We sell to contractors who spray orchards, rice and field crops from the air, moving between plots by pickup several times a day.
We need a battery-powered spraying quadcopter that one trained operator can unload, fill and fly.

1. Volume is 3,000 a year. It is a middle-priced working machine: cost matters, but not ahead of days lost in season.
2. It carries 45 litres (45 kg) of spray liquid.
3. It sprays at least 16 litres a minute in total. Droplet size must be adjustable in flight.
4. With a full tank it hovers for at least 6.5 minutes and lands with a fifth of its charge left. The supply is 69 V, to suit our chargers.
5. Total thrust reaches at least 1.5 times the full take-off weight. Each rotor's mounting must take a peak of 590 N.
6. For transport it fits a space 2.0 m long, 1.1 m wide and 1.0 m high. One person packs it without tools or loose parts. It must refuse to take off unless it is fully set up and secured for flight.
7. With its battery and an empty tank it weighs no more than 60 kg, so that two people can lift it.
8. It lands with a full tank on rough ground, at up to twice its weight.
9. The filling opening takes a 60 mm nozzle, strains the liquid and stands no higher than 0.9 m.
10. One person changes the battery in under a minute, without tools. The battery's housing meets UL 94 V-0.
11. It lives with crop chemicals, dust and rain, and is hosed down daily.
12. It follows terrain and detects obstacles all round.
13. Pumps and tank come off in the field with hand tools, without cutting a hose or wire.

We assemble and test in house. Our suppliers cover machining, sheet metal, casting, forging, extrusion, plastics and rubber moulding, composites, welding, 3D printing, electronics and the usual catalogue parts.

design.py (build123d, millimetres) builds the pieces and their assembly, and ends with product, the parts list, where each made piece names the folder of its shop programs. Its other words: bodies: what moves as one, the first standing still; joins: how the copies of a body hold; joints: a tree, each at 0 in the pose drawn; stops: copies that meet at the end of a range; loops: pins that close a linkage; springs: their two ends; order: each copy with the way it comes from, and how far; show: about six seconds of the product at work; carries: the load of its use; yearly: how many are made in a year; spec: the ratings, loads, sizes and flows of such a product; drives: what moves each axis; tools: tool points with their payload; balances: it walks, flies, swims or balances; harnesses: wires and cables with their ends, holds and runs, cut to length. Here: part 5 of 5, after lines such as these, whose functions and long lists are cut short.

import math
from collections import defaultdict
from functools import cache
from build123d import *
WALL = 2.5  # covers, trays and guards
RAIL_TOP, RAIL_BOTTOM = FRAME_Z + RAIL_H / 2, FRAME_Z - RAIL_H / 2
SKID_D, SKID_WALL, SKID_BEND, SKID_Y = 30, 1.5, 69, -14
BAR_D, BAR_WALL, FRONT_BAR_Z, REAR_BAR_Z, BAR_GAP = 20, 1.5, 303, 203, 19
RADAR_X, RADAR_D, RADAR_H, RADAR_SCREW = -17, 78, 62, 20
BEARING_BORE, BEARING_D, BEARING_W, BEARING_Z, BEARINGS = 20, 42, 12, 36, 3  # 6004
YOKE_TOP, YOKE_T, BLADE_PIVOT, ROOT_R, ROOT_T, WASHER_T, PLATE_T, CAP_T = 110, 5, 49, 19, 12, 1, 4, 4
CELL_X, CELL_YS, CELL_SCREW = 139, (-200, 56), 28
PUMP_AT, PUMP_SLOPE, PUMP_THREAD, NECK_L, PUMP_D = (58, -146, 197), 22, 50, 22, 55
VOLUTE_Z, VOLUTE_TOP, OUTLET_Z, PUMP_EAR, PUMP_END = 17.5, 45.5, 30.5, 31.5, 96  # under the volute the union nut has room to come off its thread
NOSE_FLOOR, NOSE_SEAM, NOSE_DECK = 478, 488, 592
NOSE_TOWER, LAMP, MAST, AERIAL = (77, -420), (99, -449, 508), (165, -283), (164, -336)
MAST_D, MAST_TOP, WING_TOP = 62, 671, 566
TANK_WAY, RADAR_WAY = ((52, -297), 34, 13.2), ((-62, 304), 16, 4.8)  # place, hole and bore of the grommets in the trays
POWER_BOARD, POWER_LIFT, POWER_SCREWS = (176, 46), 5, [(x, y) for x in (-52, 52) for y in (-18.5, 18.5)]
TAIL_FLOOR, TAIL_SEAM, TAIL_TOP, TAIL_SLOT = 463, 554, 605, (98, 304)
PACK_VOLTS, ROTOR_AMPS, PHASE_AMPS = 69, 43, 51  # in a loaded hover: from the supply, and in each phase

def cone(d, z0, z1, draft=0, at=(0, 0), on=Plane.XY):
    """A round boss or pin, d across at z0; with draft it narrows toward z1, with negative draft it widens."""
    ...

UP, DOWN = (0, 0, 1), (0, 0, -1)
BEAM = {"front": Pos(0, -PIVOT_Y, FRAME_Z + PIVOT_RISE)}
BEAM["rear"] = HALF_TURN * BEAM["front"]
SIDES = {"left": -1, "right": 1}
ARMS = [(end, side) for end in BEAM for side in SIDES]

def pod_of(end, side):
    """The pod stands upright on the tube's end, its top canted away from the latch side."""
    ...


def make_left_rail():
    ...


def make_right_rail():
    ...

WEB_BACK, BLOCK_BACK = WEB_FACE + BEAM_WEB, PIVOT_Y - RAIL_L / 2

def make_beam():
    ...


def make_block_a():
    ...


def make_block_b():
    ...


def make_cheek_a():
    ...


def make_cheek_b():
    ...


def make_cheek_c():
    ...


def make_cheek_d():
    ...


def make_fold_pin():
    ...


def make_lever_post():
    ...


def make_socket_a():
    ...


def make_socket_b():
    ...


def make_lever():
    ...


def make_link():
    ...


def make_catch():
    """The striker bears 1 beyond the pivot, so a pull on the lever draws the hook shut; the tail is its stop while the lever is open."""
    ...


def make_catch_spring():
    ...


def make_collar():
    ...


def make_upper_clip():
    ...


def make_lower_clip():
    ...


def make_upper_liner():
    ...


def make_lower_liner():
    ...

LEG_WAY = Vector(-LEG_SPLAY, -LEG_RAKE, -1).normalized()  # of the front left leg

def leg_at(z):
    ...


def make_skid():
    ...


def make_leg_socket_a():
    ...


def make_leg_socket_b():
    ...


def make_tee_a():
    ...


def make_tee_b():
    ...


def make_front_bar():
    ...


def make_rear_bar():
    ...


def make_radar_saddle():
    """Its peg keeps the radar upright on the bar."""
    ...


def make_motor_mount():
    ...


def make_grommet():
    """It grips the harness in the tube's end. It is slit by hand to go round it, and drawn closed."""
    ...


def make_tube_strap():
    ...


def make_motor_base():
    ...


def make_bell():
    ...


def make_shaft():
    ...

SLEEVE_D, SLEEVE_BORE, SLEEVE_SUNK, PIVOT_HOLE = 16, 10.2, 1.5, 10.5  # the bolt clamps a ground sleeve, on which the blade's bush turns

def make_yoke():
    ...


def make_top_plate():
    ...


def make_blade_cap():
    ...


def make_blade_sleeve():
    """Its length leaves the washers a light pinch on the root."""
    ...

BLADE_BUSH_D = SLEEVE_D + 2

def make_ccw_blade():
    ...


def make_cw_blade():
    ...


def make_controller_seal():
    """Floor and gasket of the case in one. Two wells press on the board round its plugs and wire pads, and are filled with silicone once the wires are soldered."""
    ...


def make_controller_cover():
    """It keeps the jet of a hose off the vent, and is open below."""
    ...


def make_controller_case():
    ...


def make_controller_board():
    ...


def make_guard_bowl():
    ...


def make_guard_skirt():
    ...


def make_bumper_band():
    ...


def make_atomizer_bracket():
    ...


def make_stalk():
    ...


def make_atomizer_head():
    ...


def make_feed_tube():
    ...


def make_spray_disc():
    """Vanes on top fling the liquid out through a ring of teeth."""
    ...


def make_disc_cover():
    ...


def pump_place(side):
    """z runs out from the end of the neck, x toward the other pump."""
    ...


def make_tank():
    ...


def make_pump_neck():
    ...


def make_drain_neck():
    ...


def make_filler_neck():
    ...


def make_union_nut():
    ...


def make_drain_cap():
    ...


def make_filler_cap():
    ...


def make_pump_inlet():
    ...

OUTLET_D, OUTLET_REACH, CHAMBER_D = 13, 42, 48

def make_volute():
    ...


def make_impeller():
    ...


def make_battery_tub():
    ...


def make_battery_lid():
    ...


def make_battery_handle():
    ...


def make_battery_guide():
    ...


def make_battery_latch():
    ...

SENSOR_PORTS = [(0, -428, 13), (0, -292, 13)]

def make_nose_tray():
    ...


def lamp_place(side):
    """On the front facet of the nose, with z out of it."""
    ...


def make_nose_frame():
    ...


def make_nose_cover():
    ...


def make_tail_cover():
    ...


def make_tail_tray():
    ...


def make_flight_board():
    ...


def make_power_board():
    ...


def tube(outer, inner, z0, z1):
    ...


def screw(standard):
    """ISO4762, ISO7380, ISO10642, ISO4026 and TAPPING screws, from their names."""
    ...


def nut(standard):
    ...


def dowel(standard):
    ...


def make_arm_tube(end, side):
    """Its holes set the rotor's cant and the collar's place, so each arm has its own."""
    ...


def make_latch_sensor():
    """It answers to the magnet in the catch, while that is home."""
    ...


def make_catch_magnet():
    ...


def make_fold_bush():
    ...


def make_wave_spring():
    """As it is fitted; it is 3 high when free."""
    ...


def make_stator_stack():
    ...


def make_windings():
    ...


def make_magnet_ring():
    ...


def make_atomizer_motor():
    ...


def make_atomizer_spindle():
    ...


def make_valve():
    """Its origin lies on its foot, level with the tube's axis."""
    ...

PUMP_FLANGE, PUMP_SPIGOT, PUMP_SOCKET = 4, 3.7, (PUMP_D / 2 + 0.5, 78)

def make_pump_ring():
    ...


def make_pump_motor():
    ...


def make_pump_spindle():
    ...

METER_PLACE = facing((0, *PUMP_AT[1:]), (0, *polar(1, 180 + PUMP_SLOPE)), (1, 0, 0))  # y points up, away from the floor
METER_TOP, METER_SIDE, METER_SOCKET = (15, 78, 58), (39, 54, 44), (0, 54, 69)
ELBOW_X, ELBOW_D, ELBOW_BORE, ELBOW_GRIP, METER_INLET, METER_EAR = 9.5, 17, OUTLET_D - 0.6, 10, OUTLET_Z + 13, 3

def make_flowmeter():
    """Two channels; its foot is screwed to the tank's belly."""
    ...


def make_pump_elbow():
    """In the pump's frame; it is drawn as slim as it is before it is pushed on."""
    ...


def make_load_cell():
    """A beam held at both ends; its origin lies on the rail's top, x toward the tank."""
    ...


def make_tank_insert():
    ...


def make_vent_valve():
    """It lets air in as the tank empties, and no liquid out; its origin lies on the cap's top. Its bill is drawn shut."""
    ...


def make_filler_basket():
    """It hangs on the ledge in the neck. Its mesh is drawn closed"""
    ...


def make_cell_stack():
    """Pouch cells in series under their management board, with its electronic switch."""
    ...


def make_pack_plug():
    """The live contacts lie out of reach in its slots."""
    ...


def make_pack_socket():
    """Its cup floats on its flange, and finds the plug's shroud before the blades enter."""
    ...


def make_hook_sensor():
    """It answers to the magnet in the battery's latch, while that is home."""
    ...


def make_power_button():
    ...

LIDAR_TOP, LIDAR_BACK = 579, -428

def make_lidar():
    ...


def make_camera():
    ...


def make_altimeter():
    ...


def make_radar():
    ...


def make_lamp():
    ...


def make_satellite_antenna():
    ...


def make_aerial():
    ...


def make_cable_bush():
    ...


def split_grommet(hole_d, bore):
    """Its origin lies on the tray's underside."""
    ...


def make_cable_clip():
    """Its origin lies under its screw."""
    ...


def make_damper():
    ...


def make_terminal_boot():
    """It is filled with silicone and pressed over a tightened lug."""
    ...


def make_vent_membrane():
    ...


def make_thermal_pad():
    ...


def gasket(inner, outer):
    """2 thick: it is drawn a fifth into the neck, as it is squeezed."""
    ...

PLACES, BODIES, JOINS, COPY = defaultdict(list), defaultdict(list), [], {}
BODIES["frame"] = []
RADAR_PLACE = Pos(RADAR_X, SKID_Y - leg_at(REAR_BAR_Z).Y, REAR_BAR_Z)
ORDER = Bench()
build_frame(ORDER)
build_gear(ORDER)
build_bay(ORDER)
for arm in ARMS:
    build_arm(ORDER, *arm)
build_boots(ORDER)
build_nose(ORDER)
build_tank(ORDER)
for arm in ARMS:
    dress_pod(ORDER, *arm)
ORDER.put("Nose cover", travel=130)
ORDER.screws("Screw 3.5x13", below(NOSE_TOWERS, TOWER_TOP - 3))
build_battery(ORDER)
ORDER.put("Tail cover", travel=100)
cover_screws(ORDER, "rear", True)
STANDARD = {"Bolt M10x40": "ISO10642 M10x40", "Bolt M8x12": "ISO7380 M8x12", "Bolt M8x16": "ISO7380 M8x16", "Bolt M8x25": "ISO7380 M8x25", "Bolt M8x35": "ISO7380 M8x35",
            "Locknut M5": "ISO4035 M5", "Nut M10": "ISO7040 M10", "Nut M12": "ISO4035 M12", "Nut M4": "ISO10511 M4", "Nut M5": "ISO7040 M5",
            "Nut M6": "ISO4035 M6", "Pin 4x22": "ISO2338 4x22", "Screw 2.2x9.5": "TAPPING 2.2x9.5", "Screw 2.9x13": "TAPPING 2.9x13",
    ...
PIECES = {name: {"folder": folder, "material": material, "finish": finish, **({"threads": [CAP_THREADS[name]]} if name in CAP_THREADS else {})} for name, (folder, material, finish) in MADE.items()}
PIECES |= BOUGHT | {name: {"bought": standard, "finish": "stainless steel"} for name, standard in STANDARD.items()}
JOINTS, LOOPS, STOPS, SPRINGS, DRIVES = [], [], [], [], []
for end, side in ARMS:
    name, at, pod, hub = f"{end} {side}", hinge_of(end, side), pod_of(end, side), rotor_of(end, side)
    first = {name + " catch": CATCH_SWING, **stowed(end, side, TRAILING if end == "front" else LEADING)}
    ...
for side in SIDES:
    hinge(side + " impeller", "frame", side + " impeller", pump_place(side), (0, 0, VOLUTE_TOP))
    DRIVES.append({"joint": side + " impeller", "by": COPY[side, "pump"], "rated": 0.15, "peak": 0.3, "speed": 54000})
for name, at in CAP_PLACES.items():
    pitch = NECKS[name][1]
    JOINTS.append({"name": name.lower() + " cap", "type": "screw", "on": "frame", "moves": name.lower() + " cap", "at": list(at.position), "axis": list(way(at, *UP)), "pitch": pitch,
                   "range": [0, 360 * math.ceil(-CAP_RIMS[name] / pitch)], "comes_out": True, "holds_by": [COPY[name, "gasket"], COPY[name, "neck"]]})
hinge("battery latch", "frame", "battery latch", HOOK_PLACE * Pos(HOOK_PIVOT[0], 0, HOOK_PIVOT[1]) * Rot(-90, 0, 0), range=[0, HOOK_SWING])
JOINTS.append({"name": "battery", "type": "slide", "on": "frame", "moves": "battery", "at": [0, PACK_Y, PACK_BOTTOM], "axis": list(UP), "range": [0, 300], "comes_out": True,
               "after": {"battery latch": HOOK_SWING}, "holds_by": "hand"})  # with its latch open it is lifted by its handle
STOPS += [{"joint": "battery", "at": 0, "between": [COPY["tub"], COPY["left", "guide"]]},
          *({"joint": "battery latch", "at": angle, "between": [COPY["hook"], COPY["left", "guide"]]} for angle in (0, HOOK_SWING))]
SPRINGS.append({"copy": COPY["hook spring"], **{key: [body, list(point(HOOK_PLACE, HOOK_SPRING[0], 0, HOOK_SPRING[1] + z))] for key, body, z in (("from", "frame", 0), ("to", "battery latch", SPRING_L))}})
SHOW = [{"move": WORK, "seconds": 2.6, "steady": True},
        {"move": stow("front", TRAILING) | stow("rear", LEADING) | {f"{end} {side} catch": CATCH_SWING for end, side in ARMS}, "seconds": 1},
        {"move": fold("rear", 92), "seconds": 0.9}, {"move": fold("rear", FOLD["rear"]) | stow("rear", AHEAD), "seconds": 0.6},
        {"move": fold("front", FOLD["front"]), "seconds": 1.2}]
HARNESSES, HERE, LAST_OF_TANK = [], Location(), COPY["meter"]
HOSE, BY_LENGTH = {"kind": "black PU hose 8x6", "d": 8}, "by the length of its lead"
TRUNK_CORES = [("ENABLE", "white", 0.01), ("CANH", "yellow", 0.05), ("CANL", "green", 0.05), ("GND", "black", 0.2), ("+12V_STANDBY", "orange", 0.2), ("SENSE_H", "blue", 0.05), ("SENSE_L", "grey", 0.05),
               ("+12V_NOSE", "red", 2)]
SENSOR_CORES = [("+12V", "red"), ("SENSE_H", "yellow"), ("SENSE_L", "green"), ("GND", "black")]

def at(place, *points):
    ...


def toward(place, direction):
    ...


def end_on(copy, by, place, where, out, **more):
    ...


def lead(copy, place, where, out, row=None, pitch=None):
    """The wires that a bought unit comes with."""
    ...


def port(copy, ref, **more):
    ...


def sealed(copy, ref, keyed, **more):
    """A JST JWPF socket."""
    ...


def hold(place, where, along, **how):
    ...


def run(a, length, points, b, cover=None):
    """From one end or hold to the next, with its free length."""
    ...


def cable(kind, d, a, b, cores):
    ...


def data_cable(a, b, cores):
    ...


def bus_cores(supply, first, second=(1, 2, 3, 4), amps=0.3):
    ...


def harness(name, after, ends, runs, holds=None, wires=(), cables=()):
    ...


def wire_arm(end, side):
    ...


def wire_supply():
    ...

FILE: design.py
def wire_tank():
    """The loom stays on the frame: pumps and flowmeter have sockets, so each comes off alone, and the tank lifts out."""
    cell_z, board, bar = RAIL_TOP + 3.7, COPY["front", "power"], Pos(0, SKID_Y + leg_at(FRONT_BAR_Z).Y, FRONT_BAR_Z)
    ends = {"pumps": sealed(board, "J10", "by a red label"), "plug": sealed(board, "J9", "by a blue label"),
            "meter": end_on(COPY["meter"], "M8 4", METER_PLACE, METER_SOCKET, UP, after=LAST_OF_TANK),
            "scales": lead(COPY["right", "cell", 0], HERE, (CELL_X, CELL_YS[0] - 22, cell_z), (-26, -18, 0))}
    holds = {"slot": hold(HERE, (*TANK_WAY[0], NOSE_FLOOR + WALL / 2), UP, by=COPY["tank grommet"], after=COPY["tank grommet"]),
             "bar": hold(bar, (0, -BAR_D / 2 - 6, 0), UP, by="tape", on=COPY["front", "bar"]), "beam": hold(BEAM["front"], (84, WEB_BACK + 2.3, -12), UP, by="tape", on=COPY["front beam"])}
    runs = [run("pumps", 120, at(HERE, (24, -304, 548), (42, -306, 520)), "slot"), run("plug", 115, at(HERE, (40, -302, 550), (50, -304, 522)), "slot"),
            run("slot", 200, at(HERE, (44, -300, 430), (8, -320, 360)), "bar", "braid"), run("bar", 160, at(HERE, (0, -321, 240), (0, -305, 203)), "meter"),
            run("plug", 175, at(HERE, (46, -303, 545), (72, -298, 510), (82, -272, 495), (84, -250, 500)), "beam"), run("beam", 85, at(HERE, (92, -244, 550), (116, -236, 556)), "scales")]
    cables = [data_cable("plug", "meter", bus_cores("+12V_TANK", (1, 2, 3, 4), amps=0.1)), data_cable("plug", "scales", bus_cores("+12V_TANK", (5, 6, 7, 8), amps=0.12))]
    for k, (side, s) in enumerate(SIDES.items()):
        pump, front, rear = side + " pump", COPY[side, "cell", 0], COPY[side, "cell", 1]
        ends[pump] = end_on(COPY[side, "pump"][0], "M12 4", METER_PLACE, (s * PUMP_AT[0], *PUMP_SOCKET), (0, 1, 0), after=LAST_OF_TANK, keyed="by a label")
        runs.append(run("bar", 155, at(HERE, (s * 10, -320, 268), (s * 36, -296, 258), (s * 55, -262, 262)), pump))
        cables.append(cable("4x0.25 twisted pair cable", 4.8, "pumps", pump, bus_cores(f"+69V_PUMP{k + 1}", [4 * k + pin for pin in (1, 3, 4, 2)], (1, 2, 4, 3), 2.2)))
        harness(side.capitalize() + " scales", rear, {"front": lead(front, HERE, (s * 160, CELL_YS[0] + 35, cell_z), (0, 1, 0)), "rear": lead(rear, HERE, (s * 160, CELL_YS[1] - 35, cell_z), (0, -1, 0))},
                [run("front", 98, [], "tape"), run("tape", 94, [], "rear")], {"tape": hold(HERE, (s * 160, -70, RAIL_TOP + 2.2), (0, 1, 0), by="tape", on=COPY[side, "rail"])},
                cables=[data_cable("front", "rear", bus_cores("+12V_TANK", (1, 2, 3, 4), amps=0.03))])
    harness("Scales link", COPY["right", "cell", 1], {side: lead(COPY[side, "cell", 0], HERE, (s * (CELL_X + 6), CELL_YS[0] - 30, cell_z), (-s * 26, -18, 0)) for side, s in SIDES.items()},
            [run("left", 155, at(HERE, (-110, -243, 558)), "tape"), run("tape", 155, at(HERE, (110, -243, 560)), "right")],
            {"tape": hold(BEAM["front"], (0, WEB_BACK + 2.3, 20), (1, 0, 0), by="tape", on=COPY["front beam"])}, cables=[data_cable("left", "right", bus_cores("+12V_TANK", (1, 2, 3, 4), amps=0.06))])
    harness("Tank", "@nose tray", ends, runs, holds, cables=cables)


def wire_sensors():
    flight, up_leg = COPY["flight"], (-LEG_WAY.X, LEG_WAY.Y, -LEG_WAY.Z)

    def sensor(name, after, ref, unit, length, points, cores=SENSOR_CORES, amps=0.25, tape=None):
        """With a tape, the way is given from there on; the tape is its hold, and the length up to it."""
        runs = [*([run("board", tape[1], [], "tape", "twisted")] if tape else []), run("tape" if tape else "board", length, at(HERE, *points), "unit", "twisted")]
        harness(name, after, {"board": sealed(flight, ref, "by a label"), "unit": unit}, runs, tape and {"tape": tape[0]},
                wires=[[net + f"_{ref}" * (k == 1), f"board.{k}", f"unit.{k}", f"AWG26 {colour}", 0.05 if net.startswith("SENSE") else amps] for k, (net, colour) in enumerate(cores, 1)])

    sensor("Laser scanner", COPY["lidar"], "J2", lead(COPY["lidar"], HERE, (36, LIDAR_BACK + 20, 535), (0, 1, 0), (1, 0, 0), 1.3), 65, [(22, -382, 534), (32, -394, 538)], amps=0.75)
    sensor("Camera", flight, "J3", lead(COPY["camera"], HERE, (*SENSOR_PORTS[0][:2], NOSE_FLOOR), UP, (1, 0, 0), 1.3), 120, [(0, -388, 534), (0, -404, 516), (0, -404, 492), (0, -422, 490)])
    sensor("Ground radar", flight, "J4", lead(COPY["altimeter"], HERE, (*SENSOR_PORTS[1][:2], NOSE_FLOOR), UP, (1, 0, 0), 1.3), 100, [(-4, -314, 534), (-8, -300, 520), (-2, -294, 496)])
    for k, (side, s) in enumerate(SIDES.items()):
        title = side.capitalize()
        sensor(title + " antenna", "@nose frame", f"J{5 + k}", lead(COPY[side, "Satellite antenna"], HERE, (s * MAST[0], MAST[1], MAST_TOP - 12), DOWN, (1, 0, 0), 1.3),
               168, [(s * 156, -322, 556), (s * 158, -300, 590)], amps=0.1, tape=(hold(HERE, (s * 170.9, -348, 520), UP, by="tape", on=COPY["nose"]), 140))
        sensor(title + " lamp", "@nose frame", f"J{7 + k}", lead(COPY[side, "lamp"], lamp_place(side), (0, 0, -14), DOWN, (1, 0, 0), 1.3),
               120, [(s * 68, -374, 534), (s * 94, -398, 520), (s * 93, -422, 508)], [("+12V", "red"), ("LAMPS", "black")])
        harness(title + " aerial", "@nose frame", {"board": port(flight, f"J{9 + k}", exit=[0, -1, 0]), "aerial": lead(COPY[side, "Aerial"], HERE, (s * AERIAL[0], AERIAL[1], NOSE_DECK - 8), DOWN)},
                [run("board", 100, at(HERE, (s * 90, -356, 500)), "tape"), run("tape", 125, at(HERE, (s * 158, -350, 500), (s * 162, -338, 550)), "aerial")],
                {"tape": hold(HERE, (s * 135, -358, NOSE_FLOOR + WALL + 0.8), (1, 0, 0), by="tape", on=COPY["tray"])}, cables=[{"kind": "coax 1.13", "d": 1.13, "from": "board", "to": "aerial"}])
    harness("Flight board", "@nose tray", {"power": sealed(COPY["front", "power"], "J8", "by a white label"), "flight": sealed(flight, "J1", "by a white label")},
            [run("power", 125, at(HERE, (4, -310, 562), (20, -326, 556)), "flight", "twisted")],
            wires=[[net, f"power.{k}", f"flight.{k}", f"AWG22 {colour}", 2 if net == "GND" else amps] for k, (net, colour, amps) in enumerate(TRUNK_CORES, 1)])
    on_leg = lambda z: (leg_at(z).X + SKID_D / 2 + 2.8, SKID_Y - leg_at(z).Y, z)
    harness("Radar", COPY["lidar"], {"radar": lead(COPY["radar"], RADAR_PLACE, (-RADAR_D / 2, 0, -20), (-1, 0, 0)), "power": sealed(COPY["rear", "power"], "J8", BY_LENGTH)},
            [run("radar", 69, [], "bar"), run("bar", 145, at(RADAR_PLACE, (-135, -8, -10), (-168, -28, 30)), "low"), run("low", 85, [], "high"),
             run("high", 205, at(HERE, (-150, 240, 392), (-80, 288, 420)), "slot"), run("slot", 120, at(HERE, (-50, 310, 488), (-18, 312, 487)), "power")],
            {"slot": hold(HERE, (*RADAR_WAY[0], TAIL_FLOOR + WALL / 2), UP, by=COPY["radar grommet"], after=COPY["radar grommet"]),
             "bar": hold(RADAR_PLACE, (-105, 0, -BAR_D / 2 - 2.5), (1, 0, 0), tie=COPY["rear", "bar"]), "low": hold(HERE, on_leg(280), up_leg, tie=COPY["left", "skid"]), "high": hold(HERE, on_leg(350), up_leg, tie=COPY["left", "skid"])},
            cables=[cable("4x0.25 twisted pair cable", 4.8, "power", "radar", bus_cores("+12V_RADAR", (1, 2, 3, 4), amps=0.42))])


for arm in ARMS:
    wire_arm(*arm)
wire_supply()
wire_tank()
wire_sensors()


def copies(name, piece):
    return [place * piece for place in PLACES[name]]


if __name__ == "__main__":
    assembly = Compound(children=[
        *copies("Left rail", make_left_rail()),  # Left rail
        *copies("Right rail", make_right_rail()),  # Right rail
        *copies("Beam", make_beam()),  # Beam
        *copies("Corner block A", make_block_a()),  # Corner block A
        *copies("Corner block B", make_block_b()),  # Corner block B
        *copies("Cheek A", make_cheek_a()),  # Cheek A
        *copies("Cheek B", make_cheek_b()),  # Cheek B
        *copies("Cheek C", make_cheek_c()),  # Cheek C
        *copies("Cheek D", make_cheek_d()),  # Cheek D
        *copies("Fold pin", make_fold_pin()),  # Fold pin
        *copies("Lever post", make_lever_post()),  # Lever post
        *copies("Root socket A", make_socket_a()),  # Root socket A
        *copies("Root socket B", make_socket_b()),  # Root socket B
        *copies("Latch lever", make_lever()),  # Latch lever
        *copies("Latch link", make_link()),  # Latch link
        *copies("Catch", make_catch()),  # Catch
        *copies("Catch spring", make_catch_spring()),  # Catch spring
        *copies("Latch collar", make_collar()),  # Latch collar
        *copies("Upper stowage clip", make_upper_clip()),  # Upper stowage clip
        *copies("Upper jaw liner", make_upper_liner()),  # Upper jaw liner
        *copies("Lower jaw liner", make_lower_liner()),  # Lower jaw liner
        *copies("Lower stowage clip", make_lower_clip()),  # Lower stowage clip
        *copies("Skid", make_skid()),  # Skid
        *copies("Leg socket A", make_leg_socket_a()),  # Leg socket A
        *copies("Leg socket B", make_leg_socket_b()),  # Leg socket B
        *copies("Tee half A", make_tee_a()),  # Tee half A
        *copies("Tee half B", make_tee_b()),  # Tee half B
        *copies("Front crossbar", make_front_bar()),  # Front crossbar
        *copies("Rear crossbar", make_rear_bar()),  # Rear crossbar
        *copies("Radar saddle", make_radar_saddle()),  # Radar saddle
        *copies("Motor mount", make_motor_mount()),  # Motor mount
        *copies("Grommet", make_grommet()),  # Grommet
        *copies("Tube strap", make_tube_strap()),  # Tube strap
        *copies("Motor base", make_motor_base()),  # Motor base
        *copies("Bell", make_bell()),  # Bell
        *copies("Shaft", make_shaft()),  # Shaft
        *copies("Yoke", make_yoke()),  # Yoke
        *copies("Top plate", make_top_plate()),  # Top plate
        *copies("Blade cap", make_blade_cap()),  # Blade cap
        *copies("Blade sleeve", make_blade_sleeve()),  # Blade sleeve
        *copies("Anticlockwise blade", make_ccw_blade()),  # Anticlockwise blade
        *copies("Clockwise blade", make_cw_blade()),  # Clockwise blade
        *copies("Controller case", make_controller_case()),  # Controller case
        *copies("Controller cover", make_controller_cover()),  # Controller cover
        *copies("Controller seal", make_controller_seal()),  # Controller seal
        *copies("Controller board", make_controller_board()),  # Controller board
        *copies("Guard bowl", make_guard_bowl()),  # Guard bowl
        *copies("Guard skirt", make_guard_skirt()),  # Guard skirt
        *copies("Bumper band", make_bumper_band()),  # Bumper band
        *copies("Atomizer bracket", make_atomizer_bracket()),  # Atomizer bracket
        *copies("Stalk", make_stalk()),  # Stalk
        *copies("Atomizer head", make_atomizer_head()),  # Atomizer head
        *copies("Feed tube", make_feed_tube()),  # Feed tube
        *copies("Spray disc", make_spray_disc()),  # Spray disc
        *copies("Disc cover", make_disc_cover()),  # Disc cover
        *copies("Tank", make_tank()),  # Tank
        *copies("Filler neck", make_filler_neck()),  # Filler neck
        *copies("Filler cap", make_filler_cap()),  # Filler cap
        *copies("Drain neck", make_drain_neck()),  # Drain neck
        *copies("Drain cap", make_drain_cap()),  # Drain cap
        *copies("Pump neck", make_pump_neck()),  # Pump neck
        *copies("Union nut", make_union_nut()),  # Union nut
        *copies("Pump inlet", make_pump_inlet()),  # Pump inlet
        *copies("Volute", make_volute()),  # Volute
        *copies("Impeller", make_impeller()),  # Impeller
        *copies("Battery tub", make_battery_tub()),  # Battery tub
        *copies("Battery lid", make_battery_lid()),  # Battery lid
        *copies("Battery handle", make_battery_handle()),  # Battery handle
        *copies("Battery guide", make_battery_guide()),  # Battery guide
        *copies("Battery latch", make_battery_latch()),  # Battery latch
        *copies("Nose tray", make_nose_tray()),  # Nose tray
        *copies("Nose frame", make_nose_frame()),  # Nose frame
        *copies("Nose cover", make_nose_cover()),  # Nose cover
        *copies("Tail tray", make_tail_tray()),  # Tail tray
        *copies("Tail cover", make_tail_cover()),  # Tail cover
        *copies("Power board", make_power_board()),  # Power board
        *copies("Rear power board", make_power_board()),  # Rear power board
        *copies("Flight board", make_flight_board()),  # Flight board
        *copies("Arm tube A", make_arm_tube(*ARMS[0])),  # Arm tube A
        *copies("Arm tube B", make_arm_tube(*ARMS[1])),  # Arm tube B
        *copies("Arm tube C", make_arm_tube(*ARMS[2])),  # Arm tube C
        *copies("Arm tube D", make_arm_tube(*ARMS[3])),  # Arm tube D
        *copies("Latch sensor", make_latch_sensor()),  # Latch sensor
        *copies("Catch magnet", make_catch_magnet()),  # Catch magnet
        *copies("Fold bush", make_fold_bush()),  # Fold bush
        *copies("Stator stack", make_stator_stack()),  # Stator stack
        *copies("Stator windings", make_windings()),  # Stator windings
        *copies("Magnet ring", make_magnet_ring()),  # Magnet ring
        *copies("Bearing outer ring", tube(BEARING_D, 27.4, 0, BEARING_W)),  # Bearing outer ring
        *copies("Bearing inner ring", tube(27, BEARING_BORE, 0, BEARING_W)),  # Bearing inner ring
        *copies("Shaft washer", tube(24, 8.4, 0, 2)),  # Shaft washer
        *copies("Wave spring", make_wave_spring()),  # Wave spring
        *copies("Blade washer", tube(36, SLEEVE_D + 0.3, 0, WASHER_T)),  # Blade washer
        *copies("Blade bush", tube(BLADE_BUSH_D, SLEEVE_D + 0.04, -5, 5)),  # Blade bush
        *copies("Thermal pad", make_thermal_pad()),  # Thermal pad
        *copies("Vent membrane", make_vent_membrane()),  # Vent membrane
        *copies("Damper", make_damper()),  # Damper
        *copies("Terminal boot", make_terminal_boot()),  # Terminal boot
        *copies("Cable clip", make_cable_clip()),  # Cable clip
        *copies("Cable bush", make_cable_bush()),  # Cable bush
        *copies("Board rest", cone(6, 0, POWER_LIFT)),  # Board rest
        *copies("Board spacer", tube(6, 3.2, 0, POWER_LIFT)),  # Board spacer
        *copies("Atomizer motor", make_atomizer_motor()),  # Atomizer motor
        *copies("Atomizer spindle", make_atomizer_spindle()),  # Atomizer spindle
        *copies("Valve", make_valve()),  # Valve
        *copies("Pump motor", make_pump_motor()),  # Pump motor
        *copies("Pump spindle", make_pump_spindle()),  # Pump spindle
        *copies("Flowmeter", make_flowmeter()),  # Flowmeter
        *copies("Pump elbow", make_pump_elbow()),  # Pump elbow
        *copies("Hose clamp", tube(ELBOW_D + 1, ELBOW_D - 0.2, 0, 5)),  # Hose clamp
        *copies("Load cell", make_load_cell()),  # Load cell
        *copies("Tank insert", make_tank_insert()),  # Tank insert
        *copies("Filler gasket", gasket(100, 109)),  # Filler gasket
        *copies("Drain gasket", gasket(30, 40)),  # Drain gasket
        *copies("Pump gasket", gasket(38, 47)),  # Pump gasket
        *copies("Cell stack", make_cell_stack()),  # Cell stack
        *copies("Battery plug", make_pack_plug()),  # Battery plug
        *copies("Battery socket", make_pack_socket()),  # Battery socket

        *copies("Hook sensor", make_hook_sensor()),  # Hook sensor
        *copies("Power button", make_power_button()),  # Power button
        *copies("Laser scanner", make_lidar()),  # Laser scanner
        *copies("Camera", make_camera()),  # Camera
        *copies("Ground radar", make_altimeter()),  # Ground radar
        *copies("Radar", make_radar()),  # Radar
        *copies("Lamp", make_lamp()),  # Lamp
        *copies("Satellite antenna", make_satellite_antenna()),  # Satellite antenna
        *copies("Aerial", make_aerial()),  # Aerial
        *copies("Pump O-ring", make_pump_ring()),  # Pump O-ring
        *copies("Vent valve", make_vent_valve()),  # Vent valve
        *copies("Filler basket", make_filler_basket()),  # Filler basket
        *copies("Tank grommet", split_grommet(*TANK_WAY[1:])),  # Tank grommet
        *copies("Radar grommet", split_grommet(*RADAR_WAY[1:])),  # Radar grommet
        *copies("Dowel 5x16", dowel("ISO8734 5x16")),  # Dowel 5x16
        *copies("Dowel 5x20", dowel("ISO8734 5x20")),  # Dowel 5x20
        *copies("Dowel 6x12", dowel("ISO8734 6x12")),  # Dowel 6x12
        *copies("Dowel 8x16", dowel("ISO8734 8x16")),  # Dowel 8x16
        *copies("Striker pin", dowel("ISO8740 4x45")),  # Striker pin
        *copies("Bolt M10x40", screw(STANDARD["Bolt M10x40"])),  # Bolt M10x40
        *copies("Bolt M8x12", screw(STANDARD["Bolt M8x12"])),  # Bolt M8x12
        *copies("Bolt M8x16", screw(STANDARD["Bolt M8x16"])),  # Bolt M8x16
        *copies("Bolt M8x25", screw(STANDARD["Bolt M8x25"])),  # Bolt M8x25
        *copies("Bolt M8x35", screw(STANDARD["Bolt M8x35"])),  # Bolt M8x35
        *copies("Locknut M5", nut(STANDARD["Locknut M5"])),  # Locknut M5
        *copies("Nut M10", nut(STANDARD["Nut M10"])),  # Nut M10
        *copies("Nut M12", nut(STANDARD["Nut M12"])),  # Nut M12
        *copies("Nut M4", nut(STANDARD["Nut M4"])),  # Nut M4
        *copies("Nut M5", nut(STANDARD["Nut M5"])),  # Nut M5
        *copies("Nut M6", nut(STANDARD["Nut M6"])),  # Nut M6
        *copies("Pin 4x22", dowel(STANDARD["Pin 4x22"])),  # Pin 4x22
        *copies("Screw 2.2x9.5", screw(STANDARD["Screw 2.2x9.5"])),  # Screw 2.2x9.5
        *copies("Screw 2.9x13", screw(STANDARD["Screw 2.9x13"])),  # Screw 2.9x13
        *copies("Screw 3.5x13", screw(STANDARD["Screw 3.5x13"])),  # Screw 3.5x13
        *copies("Screw 3.5x16", screw(STANDARD["Screw 3.5x16"])),  # Screw 3.5x16
        *copies("Screw M3x10", screw(STANDARD["Screw M3x10"])),  # Screw M3x10
        *copies("Screw M3x5", screw(STANDARD["Screw M3x5"])),  # Screw M3x5
        *copies("Screw M3x6", screw(STANDARD["Screw M3x6"])),  # Screw M3x6
        *copies("Screw M3x8", screw(STANDARD["Screw M3x8"])),  # Screw M3x8
        *copies("Screw M4x10", screw(STANDARD["Screw M4x10"])),  # Screw M4x10
        *copies("Screw M4x12", screw(STANDARD["Screw M4x12"])),  # Screw M4x12
        *copies("Screw M4x20", screw(STANDARD["Screw M4x20"])),  # Screw M4x20
        *copies("Screw M4x30", screw(STANDARD["Screw M4x30"])),  # Screw M4x30
        *copies("Screw M4x35", screw(STANDARD["Screw M4x35"])),  # Screw M4x35
        *copies("Screw M4x6", screw(STANDARD["Screw M4x6"])),  # Screw M4x6
        *copies("Screw M4x60", screw(STANDARD["Screw M4x60"])),  # Screw M4x60
        *copies("Screw M4x8", screw(STANDARD["Screw M4x8"])),  # Screw M4x8
        *copies("Screw M5x10", screw(STANDARD["Screw M5x10"])),  # Screw M5x10
        *copies("Screw M5x12", screw(STANDARD["Screw M5x12"])),  # Screw M5x12
        *copies("Screw M5x20", screw(STANDARD["Screw M5x20"])),  # Screw M5x20
        *copies("Screw M5x50", screw(STANDARD["Screw M5x50"])),  # Screw M5x50
        *copies("Screw M5x8", screw(STANDARD["Screw M5x8"])),  # Screw M5x8
        *copies("Screw M6x12", screw(STANDARD["Screw M6x12"])),  # Screw M6x12
        *copies("Screw M6x16", screw(STANDARD["Screw M6x16"])),  # Screw M6x16
        *copies("Screw M6x30", screw(STANDARD["Screw M6x30"])),  # Screw M6x30
        *copies("Setscrew M5x12", screw(STANDARD["Setscrew M5x12"])),  # Setscrew M5x12
    ])

product = {
    "name": "Agricultural spraying quadcopter, 45 litres",
    "yearly": 3000,
    "pieces": PIECES,
    "bodies": dict(BODIES),
    "joins": JOINS,
    "joints": JOINTS,
    "loops": LOOPS,
    "stops": STOPS,
    "springs": SPRINGS,
    "drives": DRIVES,
    "tools": [{"on": COPY["tank"], "at": [0, -75, 480], "payload_kg": 45}],
    "balances": True,
    "order": ORDER,
    "harnesses": HARNESSES,
    "show": SHOW,
    "carries": [{"on": [COPY["tank"]], "newtons": 440}],
    "spec": {"grams": 51000,
             "volts": PACK_VOLTS,
             "loads": [{"on": COPY[f"{end} {side}", "mount"], "newtons": 590, "way": toward(pod_of(end, side), UP)} for end, side in ARMS[::3]],
             "flows": [{"of": "water", "bar": 1, "in": at(pump_place(side), (0, 0, -10))[0], "out": at(pump_place(side), (OUTLET_REACH - 3, 0, OUTLET_Z))[0], "bore": 7} for side in SIDES]},
}
